**Background**

Owners of private pools up to 120 m² want floor and walls cleaned without vacuuming by hand. We need a corded robotic pool cleaner that drives over floor and walls, scrubs them, and keeps the dirt on board.

**Goals**

- Clean the floor and climb the walls to the waterline, at 10 m/min or more.
- Draw at least 12 m³/h and hold back grains down to 0.1 mm.
- Carry 6 litres (60 N) of wet debris, which must not fall out when the robot stops. The owner empties it without tools.
- One adult carries it: at most 10 kg dry, without cable and supply. Ready to carry, it stands within 550 mm wide, 450 mm long and 500 mm high.

**Constraints**

- Supply: our existing poolside unit, 28 V and 150 W, with a 15 m two-core floating cable, 8 mm thick.
- Safety: class III, IP68 to 4 m depth. Sealed spaces pass a leak test at 0.5 bar.
- It is often pulled out full of water: 170 N, by hand or by the cable.
- Environment: chlorinated or salt-treated water, sand, and summers in the sun.
- A dealer must be able to change the cable and worn parts without opening anything watertight.
- Volume: 30,000 a year.
- Works cost: at most €160, without cable and supply.
- The maker is an appliance firm with its own assembly lines and tool room. Regular suppliers offer sheet metal, welding, castings, extrusions, machining, wire and cold-formed parts, plastics and rubber moulding, thermoforming, foam and textile cutting, electronics, motors and standard transmission parts.

**Design reasoning**

### What the pool asks for

There are two worlds to design for. In the water the robot must weigh almost nothing, or it will not climb. On the pool edge it hangs full of water from a hand or the cable, at 170 N. For driving I allow 50 N of brush friction, cable drag and submerged weight, to be measured later.

### Pump in the middle, dirt at both ends

One 6 litre basket, 290 mm wide and 170 mm high, would take 122 mm of the length. Beside an 88 mm pump bay it would push the pump 61 mm off centre, so the jet would load one roller pair more than the other. I use two baskets, front and rear, with the pump between them. The robot then behaves alike in both directions.

Water enters two floor slots of 196.5 × 17.5 mm. At 12 m³/h (3.33 l/s) it moves there at 0.5 m/s, enough to lift sand. It rises past silicone flaps into the baskets, passes 100 micron cloth into the middle bay and leaves at the top. The flaps fall shut when the pump stops.

### Two motors drive four half rollers

Steering needs left and right to run independently. One motor would need clutches; four would add two gearmotors and four shaft seals. The cost limit decides for two, with belts to the rollers.

Each gearmotor gives 1.6 N m at 64 rpm. A T5 belt from 18 to 30 teeth turns one 96 mm roller at 38.4 rpm, which is 11.6 m/min. A T10 belt, 16 teeth to 16, takes the drive to the other roller on that side.

- Needed: 50 N × 0.048 m = 2.4 N m at the rollers, or 0.72 N m at each motor.
- Available: 1.6 N m, so the margin is about two.
- At stall the current limit holds the motor to 2 N m. On a 14.3 mm pitch radius that pulls the short belt with 140 N; its eight engaged teeth bear 184 N.

The T10 belt has fixed centres: its path is 784 mm for a 780 mm belt. The T5 belt is set by an eccentric acetal bush that locks in twelve positions. The bush carries the drive shaft, and a floating coupling keeps belt pull away from the motor seals.

A stainless axle, 8 mm thick and 419 mm long, runs through both halves of each roller. Set down full of water, each half roller takes 42.5 N and passes about 13.5 N to the axle's middle. The 27 N from two halves, over 314 mm between the hub webs, gives 42 MPa.

### Moving water with 73 W

The pump motor turns at 2,800 rpm with 0.25 N m, which is 73 W. Moving 12 m³/h against 0.05 bar takes 17 W. The outlet narrows to a grille at its mouth with 1,540 mm² free, half the area of the pump's bore, so that the jet presses the robot harder on the wall. This takes about 6 W more, so an efficiency of 31% is enough. A three-bladed axial impeller of 61 mm, with 57.6 mm pitch, would move 26.6 m³/h without slip; the target is 45% of that. It sits directly on the motor shaft.

### One dry box

Separately sealed motors would each need a cable entry. Instead, all three motors and the board share one PC-ABS box. Only three shafts and the cable socket pass through it; the screw holes inside the seal are blind. Each shaft has two 8 × 24 × 7 lip seals with grease between them.

A 3 mm cord sits in a groove 2.3 mm deep. At 0.5 bar inside, the cover is pushed off with about 900 N, or 56 N for each of sixteen screws. Aluminium plates, 2 mm thick, lead motor heat to the wetted walls.

### Heavy on land, light in water

Four closed-cell foam blocks of 0.45 litres lie behind the shell's ends, 5 mm clear of the rollers, and lift 17.7 N together, less their own weight. The grip holds another 0.18 litres. This foam leaves about 1.5 N of weight under water: an estimated 7.70 kg against 7.55 litres of displaced water, to be weighed in a tank. If the robot reaches the 8.7 kg that I allow for it at the same volume, this becomes 11 N, and about 1.2 litres of foam must be added. Each 0.1 litre of foam more or less changes that by about 0.8 N. Trapped air would upset the balance too, so lids, bridge and handle have vents.

### Handle and baskets

The handle folds past flat to either side, clear of the lids. Its pivots slide 41.5 mm each way, which shifts the lift of the grip's foam, and stay put by spring friction. A notch in mid slot keeps the robot level when carried.

At 170 N each arm takes 85 N. The grip seats on the arms at most 15 mm outside the guide's face. A straight pull there bends the 14 mm stub to about 6 MPa, counted across its hexagon socket.

Pressing a catch frees a sprung lid, which opens to 95°, and the basket lifts out. Its rim rests on ledges and its floor on a land round the intake, to keep dirt from passing beside the cloth. Mouldings vary by more than a 0.1 mm grain over the 171 mm between, so one seat needs a soft seal, which isn't in the model yet.

### Processes at 30,000 a year

Most of the pieces we make are injection moulded, which pays for its tools at this volume and puts posts, ribs and bearings into the same shot. A thermoformed shell would need trimming and separate screw posts. Moulding asks for walls near 2.5 mm, 1.6 mm ribs and drafts of 0.6° to 1° on most faces.

- ASA for shell, bridge, lids, covers and handle, which stand in the sun; ABS for the chassis.
- Acetal for pulleys, bushes and hubs, which run in water.
- PP basket frames, moulded over die-cut cloth.
- TPE brush sleeves, stretched over ribbed tubes.
- The box's seal seats are moulded undersize and bored, because the motor noses need a 20.06 mm fit.
- Drive shafts are cold headed, axles turned from bar, motor brackets and heat spreader stamped, foam blocks sawn.

Motors, belts, seals, screws and connectors are bought.

### Cable

The cable enters the left side plate through a 24 mm port, which its 22 mm plug can pass. Two clamp halves bite 0.7 mm into the jacket, and the chassis takes the pull through two screws, 85 N each. Inside, a loop leads to a keyed M16 plug on the box. The motor leads have loops, so the box cover can stand beside the open box. The two gearmotor plugs have six and seven poles and cannot be swapped.

### Assembly and service

The dry box is built and leak-tested first, then screwed into the tub. Side plates, cable, rollers and belts follow, then bridge, baskets, catches, lids and shell. Side covers, handle and cable floats close the job.

Belts are reached behind a side cover. For brushes, the pulleys, hubs and axle come out too. A new cable needs the baskets, handle, covers, shell and bridge off, but the dry box stays shut. That is slow work, accepted for a plug that sits out of the owner's reach.

### Check against the brief

- **Climbing:** to be tested; on paper it holds only just, and only with empty baskets. At a friction of 0.5, 1.5 N of weight and about 1.4 N of water drag, on 0.1 m² of front at 10 m/min, need 5.8 N of pressing force. At 12 m³/h the jet gives 7.2 N, which leaves 0.7 N for cable drag, still to be measured. Full baskets, 60 N in 6 litres, add 1.1 N under water; the need rises to 8 N, so 0.14 litres more foam must be added. At 8.7 kg the robot would need about 25 N, and can't climb without more foam. This is the main risk. Foam blocks of 0.35 litres and an outlet as wide as the pump's bore would fail: they leave 5 N of weight, which alone needs 10 N, and a jet of about 3.6 N. The other 6.4 N need 104 Pa of suction under all 315 × 195 mm of floor, which water at 0.5 m/s yields only in the slots.
- **Speed:** 11.6 m/min at rated motor speed, against 10; to be tested on walls and floor, since wheels may slip. On the floor 8.7 N of weight and jet give 4.4 N of grip.
- **Flow:** to be tested with the narrow outlet, for which the pump needs an efficiency of 31%.
- **Grains of 0.1 mm:** not shown. The cloth's openings are just as wide, without room for the weave's tolerance, so it must be finer; the basket's seating is to be tested.
- **6 litres:** missed. The baskets hold about 5 litres to their rims. Room under the lids brings this near 6, but dirt there may spill on opening. Baskets, tub, side plates, pump housing and shell must grow 24 mm taller, and bridge and lids rise with them, which adds a litre over two openings of 292 × 73 mm.
- **60 N of debris, retained:** to be tested, 30 N in each basket.
- **Emptying without tools:** met by catches, lids and loose baskets; whether a full basket lifts well by its narrow rim is to be tested.
- **Mass:** met by estimate, 8.7 kg at most, against 10 kg.
- **Size:** met, 456 × 408 × 438 mm over handle and rollers, against 550 × 450 × 500 mm; at most 462 mm high with taller baskets.
- **Supply:** met at rated load, about 140 W for the motors. If all peaks coincide they ask for 6.3 A, or 176 W, so the controller slows the pump to keep all three motors within 5.2 A, or 146 W. The board's rails take 2.8 W more, which leaves 1.6 W of the 150 for converter losses; these must be worked out, and the current limit lowered if they are higher.
- **Class III:** 28 V is within the 30 V DC allowed in pools; the buyer must confirm that the poolside unit is a SELV source. **IP68 and 0.5 bar:** to be tested from outside. The shaft seals' lips face the water, and 0.5 bar inside may lift them; for a test from inside, one of each pair must be turned.
- **170 N:** to be tested over the whole path, by handle and by cable. The sum above covers only a straight pull on the handle stubs.
- **Water and sun:** to be tested. Axles, shafts, screws and springs are 316 stainless, since springs of 304 or 301 may pit in salt water. Spring wire of 316 is weaker, about 1,450 MPa, but enough: the lid springs bend to 890 MPa, of about 1,000 allowed, and the friction springs twist to 500 MPa, of 580. The catch springs, with ten turns or more, stay below 380 MPa. The bridge with its outlet grille lies in the sun between the lids, so it is ASA.
- **Service:** met for belts, brushes and cable, with the long cable change noted. Met for the shaft seals, which wear too, only by exchange: they come out from outside, but that breaks the dry box's seal. The dealer therefore swaps the whole dry box, tested at the works, and opens nothing watertight. Rollers and side plates come off for it too, and that spare is still to be priced.
- **€160:** not costed. Two drive motors, one dry box and moulded bearings serve it.

One more point stays open: the brush tips end 149.5 mm from the middle and the handle arms reach 228 mm. Driving along a wall leaves a strip of nearly 80 mm, which the robot must clean by facing that wall. In a square corner a patch of that width stays unbrushed: it needs side brushes, unless the buyer, still to be asked, can do without.

### What comes next

The model that follows lacks the 24 mm of height that the baskets need, with all that grows or rises for them. It also lacks their soft seal, the finer cloth and the 0.14 litres of foam for full baskets. The three steps below hold up its release, and so do the tests still open above.

1. Draw the taller baskets into the body, with seal, cloth and foam, weigh it in a tank and send it up a wall.
2. Cost the robot.
3. Plan the exchange of dry boxes.

design.py (build123d, millimetres) builds the pieces and their assembly, and ends with product, the parts list, where each made piece names the folder of its shop programs. Its other words: bodies: what moves as one, the first standing still; joins: how the copies of a body hold; joints: a tree, each at 0 in the pose drawn; after: joints that move first; holds_by: the pair that keeps a setting, or hand, or load; stops: copies that meet at the end of a range; couples: gears, screws, belts and cables; rolls: how it runs on the floor; springs: their two ends; cables: drawn only; order: each copy with the way it comes from, and how far; show: about six seconds of the product at work; comes_out: pulls right out; along: threaded on before the wire is fixed; limbs: a latch, tab or flap that bends as part of its piece; carries: the load of its use; yearly: how many are made in a year; spec: the ratings, loads, sizes and flows of such a product; turn: leaves its place by turning; drives: what moves each axis. Part 1 of 3:

FILE: design.py
"""Corded, wall-climbing pool cleaner: one pump, two belt drives, four half rollers, two filter baskets."""
import functools
import math

from build123d import *


# ---- Mouldings in general
WALL, RIB, DRAFT, FINE = 2.5, 1.6, 1.0, 0.6
PILOT = {2.9: 2.3, 3.5: 2.8, 4.0: 3.1, 4.2: 3.3}  # cored holes for thread-forming screws
CLEAR = {2.9: 3.2, 3.5: 3.9, 4.0: 4.5, 4.2: 4.6}

# ---- Axes
ROLLER_Y, ROLLER_Z, ROLLER_R = 156, 48, 48  # the long belt's path is 784; less play and draft, that stretches it 0.3%
DRIVE_Y, DRIVE_Z = 0.4, 57.5  # the short belt's path is 432.4; less play and draft, that stretches it 0.2%
PIVOT_Z, HANDLE_TILT, HANDLE_FOLD, HANDLE_TRAVEL = 182, 5, 101, 41.5
HINGE_Y, HINGE_Z, LID_OPEN = 21.5, 213, 95
CATCH_Z, CATCH_TRAVEL = 172, 5

# ---- Shell. Rows: height, half width, half length, radius of the end face, corner radius
SHELL_ROWS = [(76, 199.5, 181.5, 3500, 42), (114, 196.5, 180.5, 3200, 41), (152, 192, 179, 2400, 40), (190, 185.5, 175, 1450, 38), (228, 178.5, 169, 1100, 36)]
SHELL_WALL, SHELL_TOP, SHELL_FOOT, CROWN_R, SHOULDER_R = 2.8, 220, 84, 600, 5
ARCH_X, ARCH_Z, ARCH_R = 153, 134, 19
STUB_D = 14
SLOT_W, SHELL_SLOT_GAP = STUB_D + 0.6, 2.2
BUTTON_W, BUTTON_H, BUTTON_R, BUTTON_Y, BUTTON_LEAN = 40, 35, 12, 178, 6
TIE_Z, TIE_X = 211, 181  # the countersunk screw through shell and side plate into the bridge
TAB_SPOTS, TAB_X, TAB_SEAT, TAB_LEAN = [(-50, 124), (50, 124)], 192.6, 196.5, 6

# ---- Lids, bridge, catches
LID_PLAN = (173, 163, 1150, 28)
LID_TOP, LID_SKIRT, LID_BACK, LID_GAP, LID_CUT_R = 226, 217, 17, 0.7, 40
KNUCKLE_X, LUG_W, PIN_D, PIN_L, EYE_D = (136, 156), 4, 4, 30, 4.3
POCKET_X, POCKET_L, LID_SLOT_X = 99, 24, 110
LID_VENT = (3.2, 6, 0, [(0, 46)])  # a slit in the frame, where the roof is highest
COIL_R, COIL_WIRE, COIL_PITCH, COIL_TURNS, COIL_PRELOAD = 3, 1, 1.1, 9, 100  # two lid springs give 175 N mm, against 107 of the lid's weight
LEG_L, LEG_DOWN, LEG_UP = 16, 16.8, 22.5  # one leg lies on the deck, the other under the lid's roof
DECK_Z, DECK_Y, DECK_FOOT, DECK_LEDGE = 205, 42, 194.5, 47.5
DECK_VENT_X, DECK_RING_D = 80, 22
OUTLET_R, OUTLET_TOP, MOUTH_R, GRILLE_Z, VANES = 34, 211, 28.8, 205, 16  # the grille leaves 1540 mm2 free, half the area of the pump's bore
BUTTON_BACK, BAR_Y, BARB_Z, BARB_W, BARB_H, CHEEK_X, CHEEK_TOP = 169, 159.7, 193.3, 18, 4.6, 14.8, 189.8
STEM_D, SLEEVE_FLOOR, SLEEVE_MOUTH = 16, 126, 152
SPRING_D, SPRING_WIRE, SPRING_FREE, SPRING_END = 11, 0.8, 64, 173

# ---- Chassis
PLATE_X, RIM_X, BOSS_X, BOSS_D = 157.5, 171, 172.5, 53
PLATE_FACE = PLATE_X + WALL
FLOOR_Z, WELL_TOP, WELL_Y = 17, 197, (95, 128)  # the end wall's inner face at the floor and at the top
WELL_SLOPE = (WELL_Y[1] - WELL_Y[0]) / (WELL_TOP - FLOOR_Z - WALL)
INTAKE_Y, INTAKE_L, INTAKE_W = 74, 196, 17
DUCT_Y, DUCT_L, DUCT_W = 72.5, 206, 28.6  # the mouth of a basket's duct, which sits over a spigot of the tub
DRAIN_X, DRAIN_PEGS, DRAIN_FLAP = 128, [(-16, -12), (-16, 12)], (42, 42, 4, [(-1, 0)])
TUB_WALL_SCREWS = [(s * (WELL_Y[0] + (z - FLOOR_Z - WALL) * WELL_SLOPE + 4.6), z) for s in (-1, 1) for z in (105, 176)]
TUB_FLOOR_SCREWS = [(-32, 24), (32, 24)]
GUIDE_SPOTS, GUIDE_X, GUIDE_SEAT = [(-63, PIVOT_Z), (63, PIVOT_Z)], 180, 172
CABLE_D, CABLE_Z = 8, 136
PORT_D, PORT_X, CLAMP_L, CLAMP_Y, CLAMP_T, CLAMP_BITE = 24, 170, 12, 17.5, 3, 0.7  # the cable's plug passes the port; the clamp's ribs bite so far into the jacket
GUARD_L, GUARD_Z = 170, 14.5

# ---- Side covers
COVER_X, COVER_EDGE, COVER_NOSE_EDGE, COVER_CROWN_R, COVER_CROWN_Z = 215, 191, 195.5, 700, 95
COVER_FOOT, COVER_TOP, CREASE, COVER_BEVEL_X = 19, 140, (103, 127), 204
COVER_SPOTS = [(-72, 97), (72, 97), (-97, 59), (97, 59)]
POST_X, CAP_D, CAP_H = 203, 10.3, 4
CAP_RING = (0.25, -2.4)  # how far it stands out, and where

# ---- Handle; heights run along the arm from the pivot
ARM_W, ARM_L, ARM_BOW_R, ARM_BOW_AT, ARM_IN, ARM_OUT, ARM_WALL = 48, 203, 1200, 100, 208.5, 224.5, 2
FACING_X, FACING_R, HOOK_AT, HOOK_W = 228, 90, (21, 101, 181), 7
NECK_X, NECK_W, NECK_L, TONGUE_T = 190, 22, 42, 4
SLIDER_X, SLIDER_FOOT, SLIDER_HEX, SLIDER_KEY, BOLT_SEAT, NUT_SEAT = GUIDE_X - WALL, 160.8, 8.4, 4, 214, 171.5
SLIDER_T, WASHER_T, NOTCH = 3, 2.5, 0.8
BRAKE_D, BRAKE_WIRE, BRAKE_FREE, BRAKE_L = 18, 1.2, 28, SLIDER_X - SLIDER_T - PLATE_FACE - WASHER_T  # each friction spring presses with 20 N
GRIP_X, GRIP_TOP, GRIP_ARC_R, GRIP_END = 195, 257, 900, 7
GRIP_DEEP, GRIP_THICK = (30, 60), (20, 29)  # in the middle and at the floats; thickness of one shell
GRIP_BENDS = (0, 38, 62, 87, 111)  # where the underside and the flanks turn
GRIP_END_SCREWS = [(180, 191), (180, 216)]
GRIP_SCREWS = [(s * x, u) for s in (-1, 1) for x, u in GRIP_END_SCREWS] + [(0, 243)]
GRIP_VENTS, GRIP_DRAINS = (-173, -14, 14, 173), (-173, 173)  # slits in the seam, above and below
GRIP_FLOAT, GRIP_FLOAT_AT, GRIP_FLOAT_LEAN = (60, 38, 40), (140, 214.5), 9

# ---- Rollers; lengths run outward from the middle of the robot
BRUSH_X, RING_X, ROOT_R, FINS, FIN_PITCH, BRISTLE_PITCH = (4.3, 155.5), (101, 127.5), 27.5, 20, 24.3, 8.1
BRUSH_BORE, RING_BORE = 49.4, 49  # each is stretched over the tube; a brush's bore widens from this with the tube's taper
FIN_ROOT, FIN_TIP, SLIT_DEEP, BRISTLE_D, BRISTLE_R = 1.9, 1.1, 12, 2.3, 43
ROOT_FLARE = 0.6  # fins and bristles draw out of the mould over this bevel, and flex on it in use
TUBE_D, TUBE_BORE, TUBE_RIBS, TUBE_WEB = 52, 47, 6, 133
KEYS, KEY_R, KEY_TURN = 4, 26.4, 40.5  # ribs on the tube, in grooves of the brush, each under a fin
AXLE_D, AXLE_X, AXLE_CHAMFER, JOURNAL_D, SPLINES = 8, 209.5, 0.8, 30, 8
HUB_END, HUB_WEB, HUB_NECK, HUB_FACE, FLANGE_D = 138, PLATE_X - 1.5, BOSS_X + 0.4, 175.5, 54
LONG_ROW, SHORT_ROW = (HUB_FACE, 193), (195, 207)  # the short belt runs outboard, under the cover's nose
LONG_PITCH, LONG_TEETH, LONG_W = 10, 16, 16  # T10
SHORT_PITCH, SHORT_TEETH, DRIVE_TEETH, SHORT_W = 5, 30, 18, 10  # T5; 140 N at stall, on eight teeth that bear 184
TOOTH = {10: (0.93, 2.5, 5.3, 2.0), 5: (0.42, 1.2, 2.65, 1.0)}  # DIN 7721: pitch line over the land, tooth height, root width, back

# ---- Drive train
GEAR_D, GEAR_FACE, GEAR_BACK, GEAR_PCD, MOTOR_SHAFT, MOTOR_TIP, TANG = 42, 114, 30, 35, 8, 148, 4.5
PLATE_T, BRACKET_W, BRACKET_FOOT_W, BRACKET_BACK, BRACKET_SCREWS = 2, 46, 60, 33, [(x, y) for x in (45, 88) for y in (-25, 25)]  # aluminium sheet that spreads the motors' heat
NOSE_D, NOSE_BORE, SEAL_D, SEAL_W, SEAL_PITCH, SEAT_X = 20, 20.06, 24, 7, 7.5, (123.5, 138)  # a motor's nose is centred in the bore of its two lip seals 8 x 24 x 7, which have grease between them
COUPLING_D, COUPLING_X, COUPLING_WEB, COUPLING_FLOAT = 27, (139, 156.5), (148.5, 150.5), 1
HEAD_L, HEAD_R, HEAD_X, SHAFT_D, SHAFT_NECK, NECK_AT, SHAFT_HEX, SHAFT_FLAT = 16, 3, (151, 157), 10, 9.5, 168, 8, 3.5
BUSH_D, BUSH_X, BUSH_THROW, BUSH_NOTCHES = 15, (PLATE_X, 191), 0.6, 12  # flush with the side plate, it leaves the shaft end float when warm and soaked
DRIVE_ROW, DRIVE_FLANGE_D, DRIVE_FLANGE_T = (195.5, 206), 33, 1.5
TAP_DEEP, TAP_DRILL_DEEP, DRIVE_POCKET_D = 10, 12.5, 21.6
SHAFT_STEP, SHAFT_END = DRIVE_ROW[0] - DRIVE_FLANGE_T, DRIVE_ROW[1]  # the screw clamps the flange on the shaft's end, and doesn't draw the pulley towards the bush

# ---- Motor box and pump
BOX_L, BOX_W, BOX_R, BOX_WALL, BOX_FOOT, BOX_FLOOR, BOX_RIM, BOX_FLANGE = 247, 72, 12, 3, 24, 31, 110, 10
BOX_TOP, BOX_UNDER = BOX_RIM + 3.5, BOX_RIM - 4.2
BOX_FEET = [(x, y) for x in (-100, 100) for y in (-20, 20)]
BOX_SCREWS = [(x, y) for x in range(-110, 111, 44) for y in (-42.5, 42.5)] + [(x, y) for x in (-130, 130) for y in (-23, 23)]
CORD, CORD_OUT = 3, 0.4
PUMP_D, PUMP_FACE, PUMP_BACK, PUMP_TIP, PUMP_SEAT = 54, BOX_RIM - PLATE_T, 48, 181.5, (114.5, 129)
PUMP_SPOTS = [(x, y) for x in (-34, 34) for y in (-13, 13)]
HOUSING_Z, HOUSING_SPOTS = (148, DECK_FOOT - 0.2), [(x, y) for x in (-32, 32) for y in (-26, 26)]
IMPELLER_R, IMPELLER_Z, BLADES, BLADE_SWEEP, BLADE_RISE, BLADE_T = 30.5, (162, 184), 3, 100, 16, 2.6
ENTRY_X, SOCKET_D, SOCKET_FLAT, SOCKET_BACK, SOCKET_FACE, SOCKET_TOP, PLUG_D, PLUG_TOP = -60, 16, 7.2, 99, 117.5, 127.5, 22, 148
SPREADER = (232, 58, 8)
BOARD_L, BOARD_W, BOARD_T, BOARD_X, BOARD_Z = 74, 58, 1.6, 80, 101
BOARD_HOLES = [(x, y) for x in (-32.5, 32.5) for y in (-24.5, 24.5)]
SOCKETS = {"Supply plug": (-27, 8), "Pump plug": (-27, -7), "Hall plug": (-12, -23.5), "Left motor plug": (-14.25, 23.5), "Right motor plug": (7, 23.5)}  # on the board
MOTOR_POLES = {"Right motor plug": 6, "Left motor plug": 7}  # one spare pole keeps the two from being swapped
POWER_POLES, POWER_PITCH, POWER_PLUG_H, SIGNAL_PITCH, SIGNAL_PLUG_H = {"Supply plug": 2, "Pump plug": 3}, 3.96, 13, 2.5, 10  # JST VH and XH

# ---- Baskets
BASKET_X, BASKET_Y, BASKET_FOOT, BASKET_WALL, BASKET_RIM, MESH = (142, 148), (51.5, 48.5), 26, 2, 6, 0.5  # at the foot and at the rim
DUCT_TOP, DUCT_PEGS, FLAP_T, FLAP_HOLE = 60, [(x, INTAKE_Y - 11) for x in range(-90, 91, 60)], 1.5, 3.2
STAKE_D, STAKE_L = 3.2, 3.9
OUTER_RAIL, DUCT_SCREW_Z = (74, 82), 70

# ---- Floats
TRIM_L, TRIM_X, TRIM_Y, TRIM_Z = 115, 82, (117, 134, 164.5), (84, 101, 184.4)  # four of these leave about 1.5 N of weight under water
FLOAT_R, FLOAT_L, FLOAT_CLIPS = 20, 110, (-18, 18)
SWIVEL_D, SWIVEL_NECK, CORE_D, CORE_BORE, CORE_L = 22, 11, 37, 7.5, 70

CUT, KEEP = Mode.SUBTRACT, Mode.INTERSECT
MID, DRIVE, BUSH = [(0, 0)], [(DRIVE_Y, DRIVE_Z)], [(DRIVE_Y, DRIVE_Z - BUSH_THROW)]


def tan(degrees):
    return math.tan(math.radians(degrees))


def polar(r, degrees):
    return r * math.cos(math.radians(degrees)), r * math.sin(math.radians(degrees))


def discs(d, spots=MID):
    with BuildSketch() as sketch:
        with Locations(spots):
            Circle(d / 2)
    return sketch.sketch


def oblongs(w, h, r=0, spots=MID, turn=0):
    with BuildSketch() as sketch:
        with Locations(spots):
            if r >= min(w, h) / 2:
                SlotOverall(max(w, h), min(w, h), rotation=turn + 90 * (h > w))
            elif r:
                RectangleRounded(w, h, r, rotation=turn)
            else:
                Rectangle(w, h, rotation=turn)
    return sketch.sketch


def outline(points):
    """A polygon; a third number rounds that corner."""
    with BuildSketch() as sketch:
        Polygon(*[p[:2] for p in points], align=None)
        for p in points:
            if len(p) > 2:
                fillet(sketch.vertices().sort_by_distance((*p[:2], 0))[0], p[2])
    return sketch.sketch


def mirrored(half):
    """The corners of a figure that is symmetric about its upright axis."""
    return half + [(-p[0], *p[1:]) for p in half[::-1]]


def spokes(count, r0, r1, w, start=0):
    with BuildSketch() as sketch:
        with PolarLocations((r0 + r1) / 2, count, start):
            Rectangle(r1 - r0, w)
    return sketch.sketch


def hexagon(across):
    with BuildSketch() as sketch:
        RegularPolygon(across / 2, 6, major_radius=False)
    return sketch.sketch


def grown(sketch, by):
    return offset(sketch, by, kind=Kind.INTERSECTION, mode=Mode.PRIVATE) if by else sketch


def prism(sketch, z0, z1, draft=DRAFT, mode=Mode.ADD, on=Plane.XY):
    """Extrudes a sketch from level z0 to level z1; it narrows towards z1 by the draft."""
    way = on.z_dir * (1 if z1 > z0 else -1)
    faces = [f.moved(on.offset(z0).location) for f in sketch.faces()]
    return extrude([f if f.normal_at().dot(way) > 0 else -f for f in faces], abs(z1 - z0), taper=draft, mode=mode)


def peg(d, z0, z1, spots=MID, draft=DRAFT, mode=Mode.ADD, on=Plane.XY):
    return prism(discs(d, spots), z0, z1, draft, mode, on)


def hole(d, z0, z1, spots=MID, draft=0, on=Plane.XY):
    return peg(d, z0, z1, spots, draft, CUT, on)


def lead_in(d, z, deep, spots=MID, on=Plane.XY):
    """Chamfers the mouth of a bore at level z; deep is signed."""
    return hole(d + 2 * abs(deep), z, z + deep, spots, 45, on)


def pilot(size, z0, z1, spots, on=Plane.XY):
    """The cored hole for a thread-forming screw that enters at z0."""
    return hole(PILOT[size] + 0.1, z0, z1, spots, 0.55, on)


def tower(size, z0, z1, spots, base=WALL, grip=14):
    """A screw post from level z0 up to z1, cored from behind as far as its pilot hole."""
    tip = 2 * size + 0.3
    foot = tip + 2 * (z1 - z0) * tan(DRAFT)
    peg(foot, z0, z1, spots)
    pilot(size, z1, z1 - grip, spots)
    hole(foot - 4, z0 - base, z1 - grip - 2, spots, FINE)


def stakes(z, way, spots, staked):
    """Pegs through a flap, as moulded or with their heads hot-staked over it."""
    face = z + way * FLAP_T
    peg(STAKE_D, z, face if staked else z + way * STAKE_L, spots, 0)
    if staked:
        peg(5.6, face, face + way * 0.9, spots, 25)


def lathe(points, mode=Mode.ADD):
    """Revolves a profile of (radius, height) about Z."""
    return revolve(outline(points).moved(Plane.XZ.location), Axis.Z, mode=mode)


ALONG_Y = Plane((0, 0, 0), x_dir=(-1, 0, 0), z_dir=(0, 1, 0))  # sketches read (-x, z), levels are y
FLANKS = [Plane.YZ, Plane((0, 0, 0), x_dir=(0, -1, 0), z_dir=(-1, 0, 0))]
ENDS = [ALONG_Y, Plane.XZ]


# ======== Shell, lids and catches

def plan(half_x, half_y, bow, r, inset=0):
    """The body seen from above: straight sides, bowed ends, round corners."""
    half_x, half_y, bow, r = (v - inset for v in (half_x, half_y, bow, r))
    turn = math.degrees(math.asin((half_x - r) / (bow - r)))
    centre = Vector(half_x - r, half_y - bow + polar(bow - r, turn)[0])
    a, b, c = (centre + Vector(polar(r, t)) for t in (0, 45 - turn / 2, 90 - turn))
    edges = []
    for s in (1, -1):
        right, left = [p * s for p in (a, b, c)], [Vector(-p.X, p.Y) * s for p in (c, b, a)]
        edges += [Edge.make_line((a.X * s, -a.Y * s), right[0]), Edge.make_three_point_arc(*right),
                  Edge.make_three_point_arc(right[2], (0, half_y * s), left[0]), Edge.make_three_point_arc(*left)]
    return Face(Wire(edges))


def crown(top, mode=KEEP, on=Plane.YZ):
    """The barrel that the top of shell, lids and side plates follow."""
    return peg(2 * (CROWN_R + top - SHELL_TOP), -250, 250, [(0, SHELL_TOP - CROWN_R)], 0, mode, on)


@functools.cache
def shell_body(inset):
    with BuildPart() as body:
        loft([plan(*row, inset).moved(Pos(0, 0, z - inset / 10)) for z, *row in SHELL_ROWS])
        crown(SHELL_TOP - inset)
        fillet(body.faces().sort_by(Axis.Z)[-1].edges(), SHOULDER_R - inset)
    return body.part


def cover_outline():
    with BuildSketch() as sketch:
        with BuildLine():
            nose = ThreePointArc((156, COVER_FOOT), (184, 42), (181, 68))
            Line((0, COVER_FOOT), nose @ 0)
            Polyline(nose @ 1, CREASE, (90, COVER_TOP), (0, COVER_TOP))
            mirror(about=Plane.YZ)
        make_face()
        fillet([v for v in sketch.vertices() if v.Y > COVER_TOP - 1 and abs(v.X) > 1], 22)
    return sketch.sketch


def arch_outline():
    flare = (ARCH_Z - SHELL_FOOT) * tan(1.5)
    return outline(mirrored([(230, 60), (230, SHELL_FOOT), (ARCH_X + flare, SHELL_FOOT, 9), (ARCH_X, ARCH_Z, ARCH_R)]))


def skirt_outline():
    """The shell's lower edge along the side cover, with two tabs that reach down behind it."""
    with BuildSketch() as sketch:
        add(grown(cover_outline(), 0.5))
        for y, z in TAB_SPOTS:
            add(outline([(y - 15, COVER_TOP + 5), (y - 11, z - 9, 6), (y + 11, z - 9, 6), (y + 15, COVER_TOP + 5)]), mode=CUT)
    return sketch.sketch


def slot_outline(more=0):
    return oblongs(2 * HANDLE_TRAVEL + STUB_D + 0.2 + more, SLOT_W + more, SLOT_W, [(0, PIVOT_Z)])


def button_outline(more=0):
    return oblongs(BUTTON_W + 2 * more, BUTTON_H + 2 * more, BUTTON_R + more, [(0, CATCH_Z)])


def make_shell():
    with BuildPart() as shell:
        add(shell_body(0))
        add(shell_body(SHELL_WALL), mode=CUT)
        for flank in FLANKS:
            prism(outline([(TIE_X - 4.5, SHELL_TOP - 2), (TIE_X - 4, TIE_Z - 7), (TIE_X + 1, TIE_Z - 7), (TIE_X - 2, SHELL_TOP - 2)]), -7, 7, 0, on=Plane(flank.origin, flank.z_dir, -flank.x_dir))
            peg(11, TAB_X + 1.5, TAB_SEAT, TAB_SPOTS, 10, on=flank)
        prism(plan(*LID_PLAN, -LID_GAP - 0.5), SHELL_TOP + 2, 188, mode=CUT)
        prism(arch_outline(), -200, 200, 0, CUT, ALONG_Y)
        prism(skirt_outline(), -210, 210, 0, CUT, Plane.YZ)
        for flank in FLANKS:
            prism(slot_outline(SHELL_SLOT_GAP), 192, 181, mode=CUT, on=flank)
            hole(CLEAR[4.2], 200, 190, TAB_SPOTS, on=flank)
            hole(CLEAR[4.0], 186, TIE_X - 6, [(0, TIE_Z)], on=flank)
            hole(8.4, 186, TIE_X + 0.2, [(0, TIE_Z)], on=flank)
            hole(8.4, TIE_X + 0.2, TIE_X - 1.8, [(0, TIE_Z)], 45, flank)
        for end in ENDS:
            prism(button_outline(0.6), 183, 169, mode=CUT, on=end)
    return shell.part


def lid_body(inset):
    with BuildPart() as body:
        prism(plan(*LID_PLAN, inset - 0.2), 185, LID_TOP + 2)
        crown(LID_TOP - inset)
        chamfer(body.faces().sort_by(Axis.Z)[-1].edges(), 3 - 0.55 * inset)
        prism(oblongs(400, 200, 0, [(0, LID_BACK + inset + 99.6)]), 184, LID_TOP + 2, FINE, KEEP)
        hole(2 * (LID_CUT_R + inset) + 0.6, LID_TOP + 2, 184, draft=FINE)
        prism(oblongs(POCKET_L + 2 * inset, 16 + 2 * inset, 0, [(-POCKET_X, 15), (POCKET_X, 15)]), LID_TOP + 2, LID_TOP - 4 - inset, FINE, CUT)
    return body.part


LUGS, HINGE_FOOT = [KNUCKLE_X[0] - 0.4 - LUG_W / 2, KNUCKLE_X[1] + 0.4 + LUG_W / 2], HINGE_Z - 5


def under_lid():
    """All that lies below the lid's skirt, its hinge wall and its tongue, and the room for the bridge's knuckles."""
    with BuildPart() as under:
        crown(LID_SKIRT, Mode.ADD)
        prism(oblongs(2 * LUGS[1] + LUG_W + 2, 60, 0, [(0, 14)]), LID_TOP, HINGE_FOOT, mode=CUT)
        prism(oblongs(BARB_W + 9, 20, 0, [(0, LID_PLAN[1])]), LID_TOP, BARB_Z - 3.3, mode=CUT)
        prism(oblongs(KNUCKLE_X[1] - KNUCKLE_X[0] + 0.7, 12, 0, [(s * sum(KNUCKLE_X) / 2, HINGE_Y) for s in (1, -1)]), HINGE_FOOT - 1, HINGE_Z + 7, FINE)
    return under.part


def catch_window():
    return oblongs(BARB_W + 1.2, BARB_H + 1, 0, [(0, BARB_Z + BARB_H / 2 + 0.4)])


def lid_slots(mode):
    """Open to the room under the roof, whose air leaves here."""
    return prism(oblongs(6, 22, 0, [(-LID_SLOT_X, 15), (LID_SLOT_X, 15)]), LID_TOP + 2, LID_TOP - 11, FINE, mode)


def make_lid():
    with BuildPart() as ribs:  # a frame that shuts on the basket's rim
        prism(oblongs(2 * BASKET_X[1] + 6, 84, 4, [(0, 87)]), LID_TOP, WELL_TOP + WALL + 0.05, FINE)
        prism(oblongs(2 * BASKET_X[1] + 2.6, 80.6, 2.3, [(0, 87)]), WELL_TOP, LID_TOP, FINE, CUT)
        prism(oblongs(*LID_VENT), WELL_TOP, LID_TOP, FINE, CUT)
        prism(oblongs(2.2, 22, 0, [(x, 138.5) for x in (-100, -35, 35, 100)]), LID_TOP, WELL_TOP + 5, FINE)
        crown(LID_TOP - 1)
    with BuildPart() as seam:
        prism(oblongs(250, 64, 12), LID_TOP - 3, LID_TOP + 1, 0)
        prism(oblongs(248.4, 62.4, 11.2), LID_TOP - 3, LID_TOP + 1, 0, CUT)
        crown(LID_TOP - 0.3, CUT)
    with BuildPart() as lid:
        add(lid_body(0))
        add(lid_body(WALL), mode=CUT)
        add(under_lid(), mode=CUT)
        add(ribs.part)
        add(seam.part, mode=CUT)
        for flank, s in zip(FLANKS, (1, -1)):  # the roll in each pocket
            prism(outline([(s * (LID_BACK + 2.9) + y, *z) for y, z in ((-1.7, [LID_TOP - 5]), (1.7, [LID_TOP - 5]), (1.55, [LID_TOP - 1, 1.5]), (-1.55, [LID_TOP - 1, 1.5]))]),
                  POCKET_X - POCKET_L / 2 - 0.5, LID_SLOT_X, 0, on=flank)
        lid_slots(CUT)
        prism(oblongs(LUG_W + 0.2, 8, 0, [(s * x, HINGE_Y + 0.8) for x in LUGS for s in (1, -1)]), LID_TOP - 2, HINGE_FOOT + 0.5, FINE)
        for flank, s in zip(FLANKS, (1, -1)):
            hole(EYE_D, LUGS[1] + 4, LUGS[0] - 4, [(s * HINGE_Y, HINGE_Z)], on=flank)
        prism(catch_window(), LID_PLAN[1] + 2, LID_PLAN[1] - 4, 0, CUT, ALONG_Y)
    return lid.part


COIL_SWEEP = 360 * COIL_TURNS + 180 - LEG_DOWN - LEG_UP
COIL_L = COIL_PITCH * COIL_SWEEP / 360


def spring_legs():
    """For each leg of a lid spring: where it leaves the coil, and its way."""
    return [(Vector(*polar(COIL_R, s * 90 + lean), s * COIL_L / 2), Vector(polar(1, lean))) for s, lean in ((-1, -LEG_DOWN), (1, LEG_UP))]


def make_lid_spring():
    """Shutting the lid winds it tighter on the hinge pin."""
    with BuildPart() as spring:
        peg(2 * COIL_R + COIL_WIRE + 0.1, -(COIL_L + COIL_WIRE + 0.1) / 2, (COIL_L + COIL_WIRE + 0.1) / 2, draft=0)
        hole(2 * COIL_R - COIL_WIRE - 0.1, -COIL_L, COIL_L)
        for root, way in spring_legs():
            peg(COIL_WIRE, 0, LEG_L, draft=0, on=Plane(root, z_dir=way))
    return spring.part


def button_face(back=0):
    return Plane((0, CATCH_Z, BUTTON_Y - back), z_dir=(0, tan(BUTTON_LEAN), 1), x_dir=(1, 0, 0))


def make_catch():
    """Drawn with its stem along Z: (x, height, distance from the middle of the robot)."""
    back, stem, bar = BUTTON_BACK, [(0, CATCH_Z)], BAR_Y
    with BuildPart() as room:
        prism(button_outline(-2), back, 190)
        split(bisect_by=button_face(2), keep=Keep.BOTTOM)
    with BuildPart() as catch:
        prism(button_outline(0.1), back, 190)
        split(bisect_by=button_face(), keep=Keep.BOTTOM)
        fillet(catch.faces().sort_by(Axis.Z)[-1].edges(), 1)
        prism(oblongs(BUTTON_W + 8, 3.6, 1, stem), back, 173.85)  # lugs that stop on the shell
        add(room.part, mode=CUT)
        peg(STEM_D + 0.4, BUTTON_Y - 1.05, SLEEVE_FLOOR + CATCH_TRAVEL, stem, FINE)
        hole(SPRING_D + 1.6, SLEEVE_FLOOR, SPRING_END, stem, FINE)
        hole(SPRING_D - 3, SPRING_END, BUTTON_Y - 2.4, stem, FINE)
        cheeks = lambda low, high, t=2.4: oblongs(t, high - low, 0, [(x, (low + high) / 2) for x in (-CHEEK_X, CHEEK_X)])
        prism(cheeks(CATCH_Z - 0.1, CATCH_Z + 15, 2.6), BUTTON_Y - 1.9, back, FINE)
        prism(cheeks(CATCH_Z, CHEEK_TOP), back, bar - 6, FINE)
        prism(cheeks(CHEEK_TOP - 2, BARB_Z + BARB_H + 0.1), bar - 6, bar, FINE)
        prism(oblongs(2 * CHEEK_X, BARB_H + 0.1, 0, [(0, BARB_Z + BARB_H / 2 + 0.05)]), bar - 6, bar, FINE)
        prism(outline([(BARB_Z, bar - 1), (BARB_Z, bar + 3.2), (BARB_Z + 0.6, bar + 3.2), (BARB_Z + BARB_H, bar), (BARB_Z + BARB_H, bar - 1)]), -BARB_W / 2, BARB_W / 2, 0, on=Plane.YZ)
        prism(oblongs(2 * CHEEK_X - 4, 1.5, 0, [(0, BARB_Z + BARB_H / 2)]), bar - 6, bar - 1.5, FINE, CUT)
        for up, w in ((2.5, 13), (7.5, 11), (12.5, 9)):  # finger ridges
            prism(oblongs(w, 1.6, 0.8, [(0, up)]), -0.5, 0.5, 15, on=button_face())
    return catch.part


def coil_spring(d, wire, length):
    with BuildPart() as spring:
        peg(d, 0, length, draft=0)
        hole(d - 2 * wire, 0, length)
    return spring.part


def make_catch_spring():
    return coil_spring(SPRING_D, SPRING_WIRE, SPRING_END - SLEEVE_FLOOR)


def make_bridge():
    end, ears = PLATE_X - 0.2, [KNUCKLE_X[0] + LUG_W / 2, KNUCKLE_X[1] - LUG_W / 2]
    with BuildPart() as eyes:  # four hinge ears and the tie screw's boss, for one end
        for y in (-HINGE_Y, HINGE_Y):
            prism(outline([(y - 4.6, DECK_Z - 1), (y + 4.6, DECK_Z - 1), (y + 4.3, HINGE_Z + 4.3, 4), (y - 4.3, HINGE_Z + 4.3, 4)]), KNUCKLE_X[0], KNUCKLE_X[1], 0, on=Plane.YZ)
        prism(outline(mirrored([(4.4, DECK_Z - 1), (4.1, TIE_Z + 4.1, 3.9)])), end - 17, end, 0, on=Plane.YZ)
        prism(oblongs(LUG_W, 12, 0, [(x, y) for x in ears for y in (-HINGE_Y, HINGE_Y)]) + oblongs(18, 12, 0, [(end - 7, 0)]), DECK_Z - 1, HINGE_Z + 5, FINE, KEEP)
    with BuildPart() as bridge:
        prism(oblongs(2 * end, 2 * DECK_Y, 3), DECK_FOOT, DECK_Z, FINE)
        prism(oblongs(2 * end, 2 * DECK_LEDGE, 0.5), DECK_FOOT, WELL_TOP, FINE)  # the baskets' rims lie on this ledge, and shut the pump bay
        prism(oblongs(2 * end - 2 * WALL, 2 * DECK_Y - 2 * WALL, 1), DECK_FOOT, DECK_Z - WALL, FINE, CUT)
        prism(oblongs(RIB, DECK_Y - 5, 0, [(x, s * (DECK_Y / 2 + 1.5)) for x in (-110, -78, -45, 45, 78, 110) for s in (1, -1)]), DECK_Z - WALL, DECK_FOOT + 2, FINE)  # air passes between each pair
        peg(DECK_RING_D, DECK_Z, DECK_Z + 2, [(DECK_VENT_X, 0)])
        hole(DECK_RING_D - 4, DECK_Z + 2, DECK_Z, [(DECK_VENT_X, 0)], DRAFT)
        hole(5, DECK_Z, DECK_Z - WALL, [(-DECK_VENT_X, 0), (DECK_VENT_X, 0)], DRAFT)  # air vents
        peg(2 * OUTLET_R + 0.2, DECK_Z - WALL, DECK_FOOT, draft=FINE)
        peg(2 * (MOUTH_R + WALL) + 0.2, DECK_Z - WALL, OUTLET_TOP)
        lathe([(0, DECK_FOOT), (OUTLET_R - WALL + 0.1, DECK_FOOT), (OUTLET_R - WALL, DECK_Z - 5.5), (MOUTH_R + 0.05, DECK_Z - WALL), (MOUTH_R, GRILLE_Z), (MOUTH_R + 0.1, OUTLET_TOP), (0, OUTLET_TOP)], CUT)  # a nozzle, with the grille in its mouth
        peg(46, GRILLE_Z, GRILLE_Z + 4)
        hole(42.6, GRILLE_Z + 4, GRILLE_Z, draft=DRAFT)
        prism(spokes(VANES, 9, MOUTH_R + 1, 1.7), GRILLE_Z, GRILLE_Z + 5)
        peg(22, GRILLE_Z, GRILLE_Z + 5.5)
        hole(17, GRILLE_Z, GRILLE_Z + 3, draft=DRAFT)
        for s, flank in zip((1, -1), FLANKS):
            prism(oblongs(12, 24, 1, [(s * 121, 0)]), DECK_Z - 1, HINGE_Z - 5.65)  # the open lids lean on this
            prism(oblongs(7.5, 19, 0, [(s * 121, 0)]), DECK_Z - WALL, DECK_Z - 0.5, mode=CUT)
            add(eyes.part.rotate(Axis.Z, 90 - 90 * s))
            hole(PIN_D - 0.06, KNUCKLE_X[1], KNUCKLE_X[0], [(-HINGE_Y, HINGE_Z), (HINGE_Y, HINGE_Z)], on=flank)
            prism(oblongs(11, 4, 0, [(s * (end - 8.2), 0)]), DECK_Z - WALL, TIE_Z - 3.8, mode=CUT)
            pilot(4.0, end, end - 13.5, [(0, TIE_Z)], flank)
    return bridge.part


# ======== Chassis

def well_y(z):
    return WELL_Y[0] + (z - FLOOR_Z - WALL) * WELL_SLOPE


def tub_outline(inset=0):
    return outline(mirrored([(well_y(FLOOR_Z + inset) + WALL - inset, FLOOR_Z + inset, 6 - inset), (well_y(WELL_TOP + inset) + WALL - inset, WELL_TOP + inset)]))


def tub_body(staked):
    floor, ducts, shelf = FLOOR_Z + WALL, [(0, -DUCT_Y), (0, DUCT_Y)], 186
    with BuildPart() as tub:
        prism(tub_outline(), -PLATE_X, PLATE_X, 0, on=Plane.YZ)
        for end in ENDS:
            prism(oblongs(PLATE_X - 21, WALL + 0.4, 0, [(s * (PLATE_X + 20) / 2, shelf) for s in (-1, 1)]), well_y(shelf), 149, FINE, on=end)
            prism(oblongs(2.3, 44, 0, [(s * (TRIM_X + x * (TRIM_L / 2 + 0.4)), shelf - 22) for s in (1, -1) for x in (1, -1)]), well_y(shelf - 44), 146, FINE, on=end)
            peg(STEM_D + 5.6, well_y(CATCH_Z - 12), SLEEVE_MOUTH, [(0, CATCH_Z)], FINE, on=end)
            hole(STEM_D + 0.45, SLEEVE_MOUTH, SLEEVE_FLOOR, [(0, CATCH_Z)], FINE, end)
        for flank in FLANKS:
            for y, z in TUB_WALL_SCREWS:
                s = math.copysign(1, y)
                prism(outline([(y - 6 * s, z - 4.4), (y + 4.2 * s, z - 4.1, 3.9), (y + 4.2 * s, z + 4.1, 3.9), (y - 6 * s, z + 4.4)]), PLATE_X - 17, PLATE_X, 0, on=flank)
        prism(tub_outline(WALL), -PLATE_X, PLATE_X, 0, CUT, Plane.YZ)
        for flank in FLANKS:
            for y, z in TUB_FLOOR_SCREWS:
                prism(outline([(y - 4.4, floor - 1), (y + 4.4, floor - 1), (y + 4.1, z + 4.1, 3.9), (y - 4.1, z + 4.1, 3.9)]), PLATE_X - 17, PLATE_X, 0, on=flank)
                prism(oblongs(4, 12, 0, [(y, 0)]).moved(Rot(0, 0, 90)).moved(Pos(flank.z_dir * (PLATE_X - 8.5))), FLOOR_Z, z - 3.8, mode=CUT)
            pilot(4.2, PLATE_X, PLATE_X - 15, TUB_WALL_SCREWS + TUB_FLOOR_SCREWS, flank)
        prism(oblongs(2 * PLATE_X - 2, 2.2, 0, [(0, -44), (0, 44)]), floor, floor + 22, FINE)  # dividers between the wells and the pump bay
        prism(oblongs(RIB, 88, 0, [(x, 0) for x in (-60, 0, 60)]), floor, floor + 8, FINE)
        prism(oblongs(DUCT_L - 0.8, DUCT_W - 0.4, 6, ducts), floor, BASKET_FOOT + 6)  # spigots for the baskets' ducts
        prism(oblongs(DUCT_L - 1.3, DUCT_W - 0.9, 5.8, ducts), BASKET_FOOT + 6, BASKET_FOOT + 8, 28)
        prism(oblongs(DUCT_L - 5.2, DUCT_W - 4.8, 4, ducts), BASKET_FOOT + 8, floor, FINE, CUT)
        prism(oblongs(DUCT_L + 8, DUCT_W + 8, 10, ducts) - oblongs(DUCT_L + 4, DUCT_W + 4, 8, ducts), floor, BASKET_FOOT - 0.05)  # a basket's floor shuts on this land, so that no sand passes it by
        prism(oblongs(INTAKE_L + 0.6, INTAKE_W + 0.6, 4, [(0, -INTAKE_Y), (0, INTAKE_Y)]), FLOOR_Z, floor, mode=CUT)
        peg(5, FLOOR_Z, FLOOR_Z - STAKE_L, draft=3)  # the sprue is cut off here
        peg(15, floor, BOX_FOOT + 1.5, BOX_FEET)
        hole(9.8, BOX_FOOT + 1.5, BOX_FOOT, BOX_FEET, 10)
        hole(10, FLOOR_Z, BOX_FOOT - WALL, BOX_FEET, DRAFT)
        hole(CLEAR[3.5], FLOOR_Z, BOX_FOOT, BOX_FEET)
        for s in (1, -1):
            prism(oblongs(20, 9, 2, [(s * (DRAIN_X + 2), y) for y in (-12, 0, 12)]), FLOOR_Z, floor, mode=CUT)
            stakes(FLOOR_Z, -1, [(s * (DRAIN_X + x), y) for x, y in DRAIN_PEGS], staked)
    return tub.part


def make_tub():
    return tub_body(staked=True)


def make_drain_flap():
    with BuildPart() as flap:
        prism(oblongs(*DRAIN_FLAP), 0, FLAP_T, 0)
        hole(FLAP_HOLE, 0, FLAP_T, DRAIN_PEGS)
    return flap.part


def plate_outline():
    with BuildSketch() as sketch:
        add(outline(mirrored([(GUARD_L / 2 + 3, GUARD_Z), (GUARD_L / 2 + 9, FLOOR_Z), (128, FLOOR_Z), (ROLLER_Y, ROLLER_Z - 12), (163, 90), (149, 215)])))
        with Locations((0, SHELL_TOP - CROWN_R)):
            Circle(CROWN_R + LID_SKIRT - SHELL_TOP - 0.05, mode=KEEP)
        add(oblongs(94, 30, 0, [(0, DECK_Z + 14)]), mode=CUT)
    return sketch.sketch


CLAMP_SPOTS = [(-CLAMP_Y, CABLE_Z), (CLAMP_Y, CABLE_Z)]


def make_side_plate():
    """Drawn as seen from its side: (length, height, distance from the middle of the robot)."""
    rollers, tie, reach = [(-ROLLER_Y, ROLLER_Z), (ROLLER_Y, ROLLER_Z)], [(0, TIE_Z)], ROLLER_Y - BOSS_D / 2 + 3
    with BuildPart() as stay:  # carries the short belt's pull from the drive boss to the roller bosses, between the runs of the long belt
        prism(oblongs(2 * reach, 2.3, 0, [(0, DRIVE_Z)]), PLATE_FACE, BUSH_X[1], FINE)
        prism(outline(mirrored([(reach + 1, PLATE_FACE), (reach + 1, BOSS_X - 1), (reach - 9, BOSS_X - 1), (40, BUSH_X[1] - 2)])), 0, 2 * DRIVE_Z, 0, KEEP, ALONG_Y)
    with BuildPart() as posts:
        peg(9.8, PLATE_FACE, TAB_X + 1, TAB_SPOTS)
        split(bisect_by=Plane((0, TAB_SPOTS[0][1], TAB_X), z_dir=(0, tan(TAB_LEAN), 1)), keep=Keep.BOTTOM)
    with BuildPart() as plate:
        prism(plate_outline(), PLATE_X, RIM_X, FINE)
        prism(grown(plate_outline(), -2.1), RIM_X, PLATE_FACE, FINE, CUT)
        peg(BOSS_D, PLATE_X, BOSS_X, rollers)
        hole(BOSS_D - 5, BOSS_X, PLATE_FACE, rollers, FINE)
        peg(JOURNAL_D + 6, PLATE_FACE, BOSS_X, rollers, FINE)
        for spot in rollers:
            prism(spokes(8, 17, BOSS_D / 2 - 1.5, RIB).moved(Pos(spot)), PLATE_FACE, BOSS_X - 1, FINE)
        hole(JOURNAL_D + 0.3, BOSS_X, PLATE_X, rollers, FINE)
        lead_in(JOURNAL_D + 0.2, BOSS_X, -0.8, rollers)
        add(stay.part)
        peg(BUSH_D + 5.6, PLATE_FACE, BUSH_X[1], BUSH, FINE)
        prism(spokes(4, 9, 18, 2, 45).moved(Pos(BUSH[0])), PLATE_FACE, HUB_FACE - 1)
        hole(BUSH_D + 0.22, BUSH_X[1], PLATE_X, BUSH, FINE)
        prism(spokes(BUSH_NOTCHES, 6, 11, 2.1).moved(Pos(BUSH[0])), BUSH_X[1], BUSH_X[1] - 2.3, FINE, CUT)  # for the bush's keys
        tower(4.2, PLATE_FACE, POST_X, COVER_SPOTS, grip=15)
        add(posts.part)
        pilot(4.2, TAB_X + 1, TAB_X - 14, TAB_SPOTS)
        hole(5.6, PLATE_X, TAB_X - 16, TAB_SPOTS, FINE)
        peg(7.8, PLATE_FACE, GUIDE_SEAT, GUIDE_SPOTS)
        pilot(3.5, GUIDE_SEAT, PLATE_FACE - 0.5, GUIDE_SPOTS)
        prism(outline(mirrored([(4.5, DECK_Z - 2), (4.5, TIE_Z + 4.5, 4.3)])), PLATE_X, PLATE_FACE)
        peg(8.8, PLATE_FACE, TIE_X - 4.45, tie, FINE)
        hole(CLEAR[4.0] + 0.4, PLATE_X, TIE_X, tie, FINE)
        hole(CLEAR[4.2], PLATE_X, PLATE_FACE, TUB_WALL_SCREWS + TUB_FLOOR_SCREWS)
        peg(PORT_D + 5, PLATE_FACE, PORT_X, [(0, CABLE_Z)])
        peg(7.6, PLATE_FACE, PORT_X, CLAMP_SPOTS)
        hole(PORT_D + 0.1, PORT_X, PLATE_X, [(0, CABLE_Z)], FINE)
        lead_in(PORT_D, PORT_X, -0.6, [(0, CABLE_Z)])
        pilot(3.5, PORT_X, PLATE_FACE - 0.6, CLAMP_SPOTS)
        prism(oblongs(240, RIB, 0, [(0, 84), (0, 156)]), PLATE_FACE, PLATE_FACE + 5)
        prism(oblongs(GUARD_L, 2.6, 0, [(0, GUARD_Z + 1.45)]), PLATE_FACE, COVER_NOSE_EDGE - 1, FINE)  # guard under the belt
        for s in (1, -1):  # ribs that locate the tub, and ledges for the baskets
            prism(outline([(s * (well_y(z) - y), z) for y, z in ((0.2, 30), (2.2, 30), (2.2, 190), (0.2, 190))]), PLATE_X, PLATE_X - 3)
            prism(oblongs(WELL_Y[1] - DECK_LEDGE - 0.6, 2, 0, [(s * (WELL_Y[1] + DECK_LEDGE - 0.2) / 2, WELL_TOP - 1)]), PLATE_X, BASKET_X[1] + 2, FINE)
        prism(oblongs(2 * DECK_Y, 2, 0, [(0, DECK_FOOT - 1)]), PLATE_X, PLATE_X - 5, FINE)
    return plate.part


def cover_face(z):
    return COVER_X - COVER_CROWN_R + math.sqrt(COVER_CROWN_R ** 2 - (z - COVER_CROWN_Z) ** 2)


def cover_body(inset):
    lean = Vector(0, cover_face(CREASE[1]) - COVER_BEVEL_X, COVER_TOP - CREASE[1]).normalized()
    with BuildPart() as body:
        prism(grown(cover_outline(), -inset), COVER_EDGE, COVER_X + 1)
        peg(2 * (COVER_CROWN_R - inset), -200, 200, [(COVER_CROWN_Z, COVER_X - COVER_CROWN_R)], 0, KEEP, Plane.YZ)
        split(bisect_by=Plane(Vector(0, COVER_TOP, COVER_BEVEL_X) - lean * inset, z_dir=lean), keep=Keep.BOTTOM)
        if not inset:
            fillet([e for e in body.edges() if e.bounding_box().min.Z > COVER_BEVEL_X - 1 and e.bounding_box().size.X + e.bounding_box().size.Y > 2], 1.5)
    return body.part


def side_cover(cable):
    axles, skin = [(-ROLLER_Y, ROLLER_Z), (ROLLER_Y, ROLLER_Z)], COVER_X - WALL
    with BuildPart() as cover:
        add(cover_body(0))
        add(cover_body(WALL), mode=CUT)
        prism(oblongs(400, 70, 0, [(0, 37)]), COVER_EDGE, COVER_NOSE_EDGE, mode=CUT)
        prism(oblongs(134, 20, 0, [(0, COVER_TOP)]), COVER_EDGE, COVER_NOSE_EDGE - 0.7, mode=CUT)
        peg(CAP_D + 4, skin + 0.6, POST_X - 2, COVER_SPOTS)
        hole(9.2, POST_X - 2, POST_X, COVER_SPOTS, 8)
        hole(CAP_D + 0.05, COVER_X + 1, POST_X + WALL, COVER_SPOTS, FINE)
        hole(CLEAR[4.2], POST_X, POST_X + WALL, COVER_SPOTS)
        peg(15, skin - 0.6, SHORT_ROW[0] + 1, axles, FINE)  # the pulley runs on this, under the whole width of the short belt
        peg(14.6, SHORT_ROW[0] + 1, SHORT_ROW[0], axles, 40)
        for spot in axles:  # the pulley's end runs on these ribs
            prism(spokes(6, 7, 10.5, RIB).moved(Pos(spot)), skin - 0.6, SHORT_ROW[1] + 0.4)
        hole(AXLE_D + 0.4, SHORT_ROW[0], AXLE_X + 0.3, axles, FINE)
        lead_in(AXLE_D + 0.3, SHORT_ROW[0], 0.7, axles)
        if cable:
            prism(oblongs(CABLE_D + 5, 80, CABLE_D, [(0, 148)]), COVER_X + 1, COVER_EDGE - 1, mode=CUT)
    return cover.part


def make_right_cover():
    return side_cover(cable=False)


def make_left_cover():
    return side_cover(cable=True)

def make_screw_cap():
    """A soft plug, held by a ring that is half a millimetre wider than its hole."""
    r, (out, at) = CAP_D / 2, CAP_RING
    with BuildPart() as cap:
        lathe([(0, 0), (r - 0.5, 0), (r - 0.03, -0.5), (r, at + 0.8), (r + out, at), (r - 0.05, at - 0.8), (r - 0.5, -CAP_H), (r - 1.5, -CAP_H), (r - 1.6, -1.4), (0, -1.4)])
    return cap.part


# ======== Handle

def arm_outline(inset=0):
    return oblongs(ARM_W - 2 * inset, ARM_L + ARM_W - 2 * inset, ARM_W, [(0, ARM_L / 2)])


def bowed(x, u):
    return x - (u - ARM_BOW_AT) ** 2 / (2 * ARM_BOW_R)


def arm_bow(x, mode):
    return peg(2 * (ARM_BOW_R + x - ARM_IN), -40, 40, [(ARM_BOW_AT, ARM_IN - ARM_BOW_R)], 0, mode, Plane.YZ)


def facing_crown(x, mode):
    """The facing's face: bowed like the arm, and crowned across."""
    r, half = FACING_R + x - FACING_X, ARM_W / 2 + 4
    edge = x - r + math.sqrt(r * r - half * half)
    with BuildSketch(Plane.XZ.offset(-ARM_BOW_AT)) as section:
        with BuildLine():
            ThreePointArc((-half, edge), (0, x), (half, edge))
            Polyline((half, edge), (half, 190), (-half, 190), (-half, edge))
        make_face()
    axis = Axis((0, ARM_BOW_AT, ARM_IN - ARM_BOW_R), (1, 0, 0))
    return revolve(section.sketch.rotate(axis, -8), axis, 16, mode=mode)


def arm_room(inset):
    with BuildPart() as room:
        prism(arm_outline(inset), ARM_OUT + 1, 198)
        arm_bow(ARM_IN + inset, CUT)
        chamfer(room.faces().sort_by(Axis.Z)[0].edges(), 2 - 0.6 * inset)
    return room.part


def hook_windows(u, mode):
    """Through these the mould forms the undersides of the ledges."""
    return prism(oblongs(4.2, 9, 0, [(s * (ARM_W / 2 - ARM_WALL - 2.05), u) for s in (-1, 1)]), bowed(ARM_IN, u) - 1, bowed(ARM_IN, u) + 6, mode=mode)


def make_arm():
    """Drawn as seen from its side: (length, height, distance from the middle of the robot)."""
    neck, side = [(0, ARM_L)], ARM_W / 2 - ARM_WALL
    with BuildPart() as ribs:
        prism(oblongs(ARM_W - 3, RIB, 0, [(0, u) for u in (32, 62, 90, 130, 168)]), 200, ARM_OUT, FINE)
        arm_bow(ARM_IN + 1, CUT)
        facing_crown(FACING_X - ARM_WALL - 0.05, KEEP)
    with BuildPart() as arm:
        add(arm_room(0))
        arm_bow(ARM_OUT, KEEP)
        add(arm_room(ARM_WALL), mode=CUT)
        add(ribs.part)
        peg(STUB_D + 9, bowed(ARM_IN, 0) + 1, 192)
        hole(STUB_D + 5, bowed(ARM_IN, 0) + 4, 194.5, draft=DRAFT)
        peg(STUB_D + 0.25, 192, SLIDER_X, draft=FINE)
        peg(STUB_D - 1, 194.5, BOLT_SEAT)
        hole(6.1, BOLT_SEAT, SLIDER_X, draft=FINE)
        prism(hexagon(SLIDER_HEX + 0.25), SLIDER_X, SLIDER_X + SLIDER_KEY + 0.3, FINE, CUT)
        prism(oblongs(NECK_W, NECK_L, NECK_W, neck), bowed(ARM_IN, ARM_L) + 1.6, NECK_X)
        prism(oblongs(NECK_W - 5, NECK_L - 5, NECK_W, neck), bowed(ARM_IN, ARM_L) + 4, NECK_X + WALL, mode=CUT)
        prism(oblongs(TONGUE_T + 0.2, NECK_L - 4, 0, neck), NECK_X, GRIP_END_SCREWS[0][0] - 6, FINE)
        hole(CLEAR[3.5], -4, 4, [(u, x) for x, u in GRIP_END_SCREWS], on=Plane.YZ)
        for u in HOOK_AT:  # ledges for the facing's hooks, each over a window
            floor = bowed(ARM_IN, u)
            hook_windows(u, CUT)
            prism(oblongs(2.4, 8, 0, [(s * (side - 0.3), u) for s in (-1, 1)]), floor + 6, floor + 8.5, 0)
    return arm.part


def hook_levels(u):
    """Where a hook of the facing catches, and where it stands on its pad."""
    return bowed(ARM_IN, u) + 5.9, bowed(FACING_X, u) - 5.2


def make_facing():
    side = ARM_W / 2 - ARM_WALL
    with BuildPart() as hooks:
        for u in HOOK_AT:
            catch, root = hook_levels(u)
            for s in (-1, 1):
                prism(outline([(s * (side - y), z) for y, z in ((0.3, root + 1.2), (0.3, root), (1.6, root), (1.7, catch), (1, catch), (1, catch - 0.5), (2, catch - 2.6), (2.9, catch - 2.6), (3.2, root + 1.7))]),
                      -u - HOOK_W / 2, -u + HOOK_W / 2, 0, on=Plane.XZ)
        prism(oblongs(ARM_W, HOOK_W, 0, [(0, u) for u in HOOK_AT]), FACING_X - WALL, ARM_IN, FINE, KEEP)
    with BuildPart() as facing:
        prism(arm_outline(ARM_WALL + 0.15), 214, FACING_X + 1, FINE)
        facing_crown(FACING_X, KEEP)
        facing_crown(FACING_X - ARM_WALL, CUT)
        peg(14, bowed(FACING_X, 0) - 1.4, BOLT_SEAT + 2)
        with BuildSketch() as socket:
            RegularPolygon(5.6, 6, rotation=30)
        prism(socket.sketch, FACING_X, BOLT_SEAT + 2, mode=CUT)
        hole(3.5, FACING_X, 214, [(0, ARM_L + 15)], DRAFT)  # air vent
        add(hooks.part)
    return facing.part


def ramp(x, x0, x1, blend):
    """0 up to x0, 1 from x1, straight between, with both bends eased over the blend."""
    ease = lambda v: max(v, 0) if abs(v) >= blend else (v + blend) ** 2 / (4 * blend)
    return (ease(abs(x) - x0) - ease(abs(x) - x1)) / (x1 - x0)


def grip_lines(x):
    top = GRIP_TOP - x * x / (2 * GRIP_ARC_R)
    deep = GRIP_DEEP[0] + (GRIP_DEEP[1] - GRIP_DEEP[0]) * ramp(x, 50, 99, 12)
    return top, top - deep, GRIP_THICK[0] + (GRIP_THICK[1] - GRIP_THICK[0]) * ramp(x, 95, 103, 8)


def grip_section(x, inset):
    slants = [math.hypot(1, (b - a) / 2) for a, b in zip(grip_lines(x - 1), grip_lines(x + 1))]
    top, bottom, thick = (v + way * inset * slant for v, way, slant in zip(grip_lines(x), (-1, 1, -1), slants))
    r, bevel, lean, base = 0.4 * thick + 7.5 - 0.6 * inset, 0.25 * thick + 2.5 - 0.35 * inset, tan(2), -0.5 * (0 < inset <= WALL)
    p = lambda u, z: Vector(x, u, z)
    side, shoulder = p(top - (thick - r) * lean, thick - r), p(top - (thick - r) * lean - r, thick)
    corners = [shoulder, p(bottom + bevel, thick), p(bottom + (thick - bevel) * lean, thick - bevel), p(bottom, base), p(top, base), side]
    return Face(Wire([*(Edge.make_line(a, b) for a, b in zip(corners, corners[1:])), Edge.make_three_point_arc(side, p(side.Y - 0.3 * r, thick - 0.3 * r), shoulder)]))


@functools.cache
def grip_body(inset):
    """Half the grip: (x, height along the arm, thickness from the seam)."""
    last = GRIP_X - GRIP_END - 0.4 * inset
    with BuildPart() as body:
        for a, b in zip(GRIP_BENDS, (*GRIP_BENDS[1:], last)):
            loft([grip_section(a + (b - a) * k / 4, inset) for k in range(5)])
        tip = grip_section(last, inset).scale(0.84 + 0.012 * inset, about=(last, sum(grip_lines(last)[:2]) / 2 - 1, -0.5 * (0 < inset <= WALL)))
        loft([grip_section(last, inset), tip.rotate(Axis((last, 0, 0), (0, 1, 0)), -DRAFT).moved(Pos(GRIP_X - inset - last, 0, 0))], ruled=True)
        mirror(about=Plane.YZ)
    return body.part


def grip_slits(mode):
    """The grip floods and drains through these, so that only its foam lifts."""
    vents, drains = ([(x, grip_lines(x)[side] + way) for x in places] for side, way, places in ((0, -1, GRIP_VENTS), (1, 1, GRIP_DRAINS)))
    return [prism(oblongs(8, 8, 0, vents), 0, 1, mode=mode), prism(oblongs(14, 9, 0, drains), 0, 1.6, mode=mode)]


def grip_shell(wells):
    ends, middle = GRIP_SCREWS[:-1], GRIP_SCREWS[-1:]
    with BuildPart() as cradle:  # notched ribs pinch a float from all sides
        prism(oblongs(RIB, 90, 0, [(126, 220), (156, 220)]) + oblongs(70, RIB, 0, [(141, ARM_L + 3)]), GRIP_THICK[1], 8, FINE)
        prism(oblongs(GRIP_FLOAT[0] - 1, GRIP_FLOAT[1] - 1, 0, [GRIP_FLOAT_AT], -GRIP_FLOAT_LEAN), 7, GRIP_FLOAT[2] / 2 - 1, mode=CUT)
        mirror(about=Plane.YZ)
    with BuildPart() as room:  # bosses and ribs stand in it
        add(grip_body(WALL))
        hole(11.6 if wells else 8, GRIP_THICK[1], TONGUE_T / 2, ends, DRAFT)
        hole(11.6 if wells else 8, GRIP_THICK[1], 0, middle, DRAFT)
        prism(oblongs(RIB + 0.3, 90, 0, [(x, 220) for x in (-106, -45, 45, 106)]), GRIP_THICK[1], 6, FINE, CUT)
        add(cradle.part, mode=CUT)
    with BuildPart() as shell:
        add(grip_body(0))
        add(room.part, mode=CUT)
        for flank in FLANKS:
            prism(oblongs(NECK_L + 0.2, NECK_W + 0.2, NECK_W, [(flank.z_dir.X * ARM_L, 0)]), GRIP_X + 1, NECK_X - 0.5, 0, CUT, flank)
        grip_slits(CUT)
        if wells:
            hole(7.8, GRIP_THICK[1] + 1, TONGUE_T / 2 + WALL, ends, FINE)
            hole(7.8, GRIP_THICK[1] + 1, WALL, middle, FINE)
            hole(CLEAR[3.5], 0, 6, GRIP_SCREWS)
        else:
            pilot(3.5, 0, GRIP_THICK[1] - WALL, ends)
            pilot(3.5, 0, GRIP_THICK[0] - WALL, middle)
    return shell.part


def make_front_grip():
    return grip_shell(wells=False)


def make_rear_grip():
    return grip_shell(wells=True)


def make_grip_float():
    with BuildPart() as block:
        Box(*GRIP_FLOAT)
    return block.part


def trim_section():
    """Its back lies on the tub's end wall, its top under the shelf; bevel and underside clear the roller by 5."""
    (low, knee, top), (foot, bend, nose) = TRIM_Z, TRIM_Y
    return [(round(well_y(low) + WALL + 0.05, 2), low), (foot, low), (bend, knee), (nose, knee), (nose, top), (round(well_y(top) + WALL + 0.05, 2), top)]


def make_trim_float():
    with BuildPart() as block:
        prism(outline(trim_section()), -TRIM_L / 2, TRIM_L / 2, 0, on=Plane.YZ)
    return block.part


def make_guide():
    seat = GUIDE_SEAT + WALL
    with BuildPart() as guide:
        prism(oblongs(146, 36, 10, [(0, PIVOT_Z)]), PLATE_FACE, GUIDE_X)
        prism(oblongs(141, 31, 7.5, [(0, PIVOT_Z)]), PLATE_FACE, GUIDE_X - WALL, mode=CUT)
        peg(12, GUIDE_X - WALL, GUIDE_SEAT - 1.5, GUIDE_SPOTS)
        hole(7.9, GUIDE_SEAT - 1.5, GUIDE_SEAT, GUIDE_SPOTS, 8)
        hole(8, GUIDE_X, seat, GUIDE_SPOTS, DRAFT)
        hole(CLEAR[3.5], GUIDE_SEAT, seat, GUIDE_SPOTS)
        prism(slot_outline(), GUIDE_X, GUIDE_X - WALL, mode=CUT)
        hole(SLOT_W, GUIDE_X, GUIDE_X - WALL, [(0, PIVOT_Z + NOTCH)], DRAFT)  # carried, the robot hangs level in this notch
    return guide.part
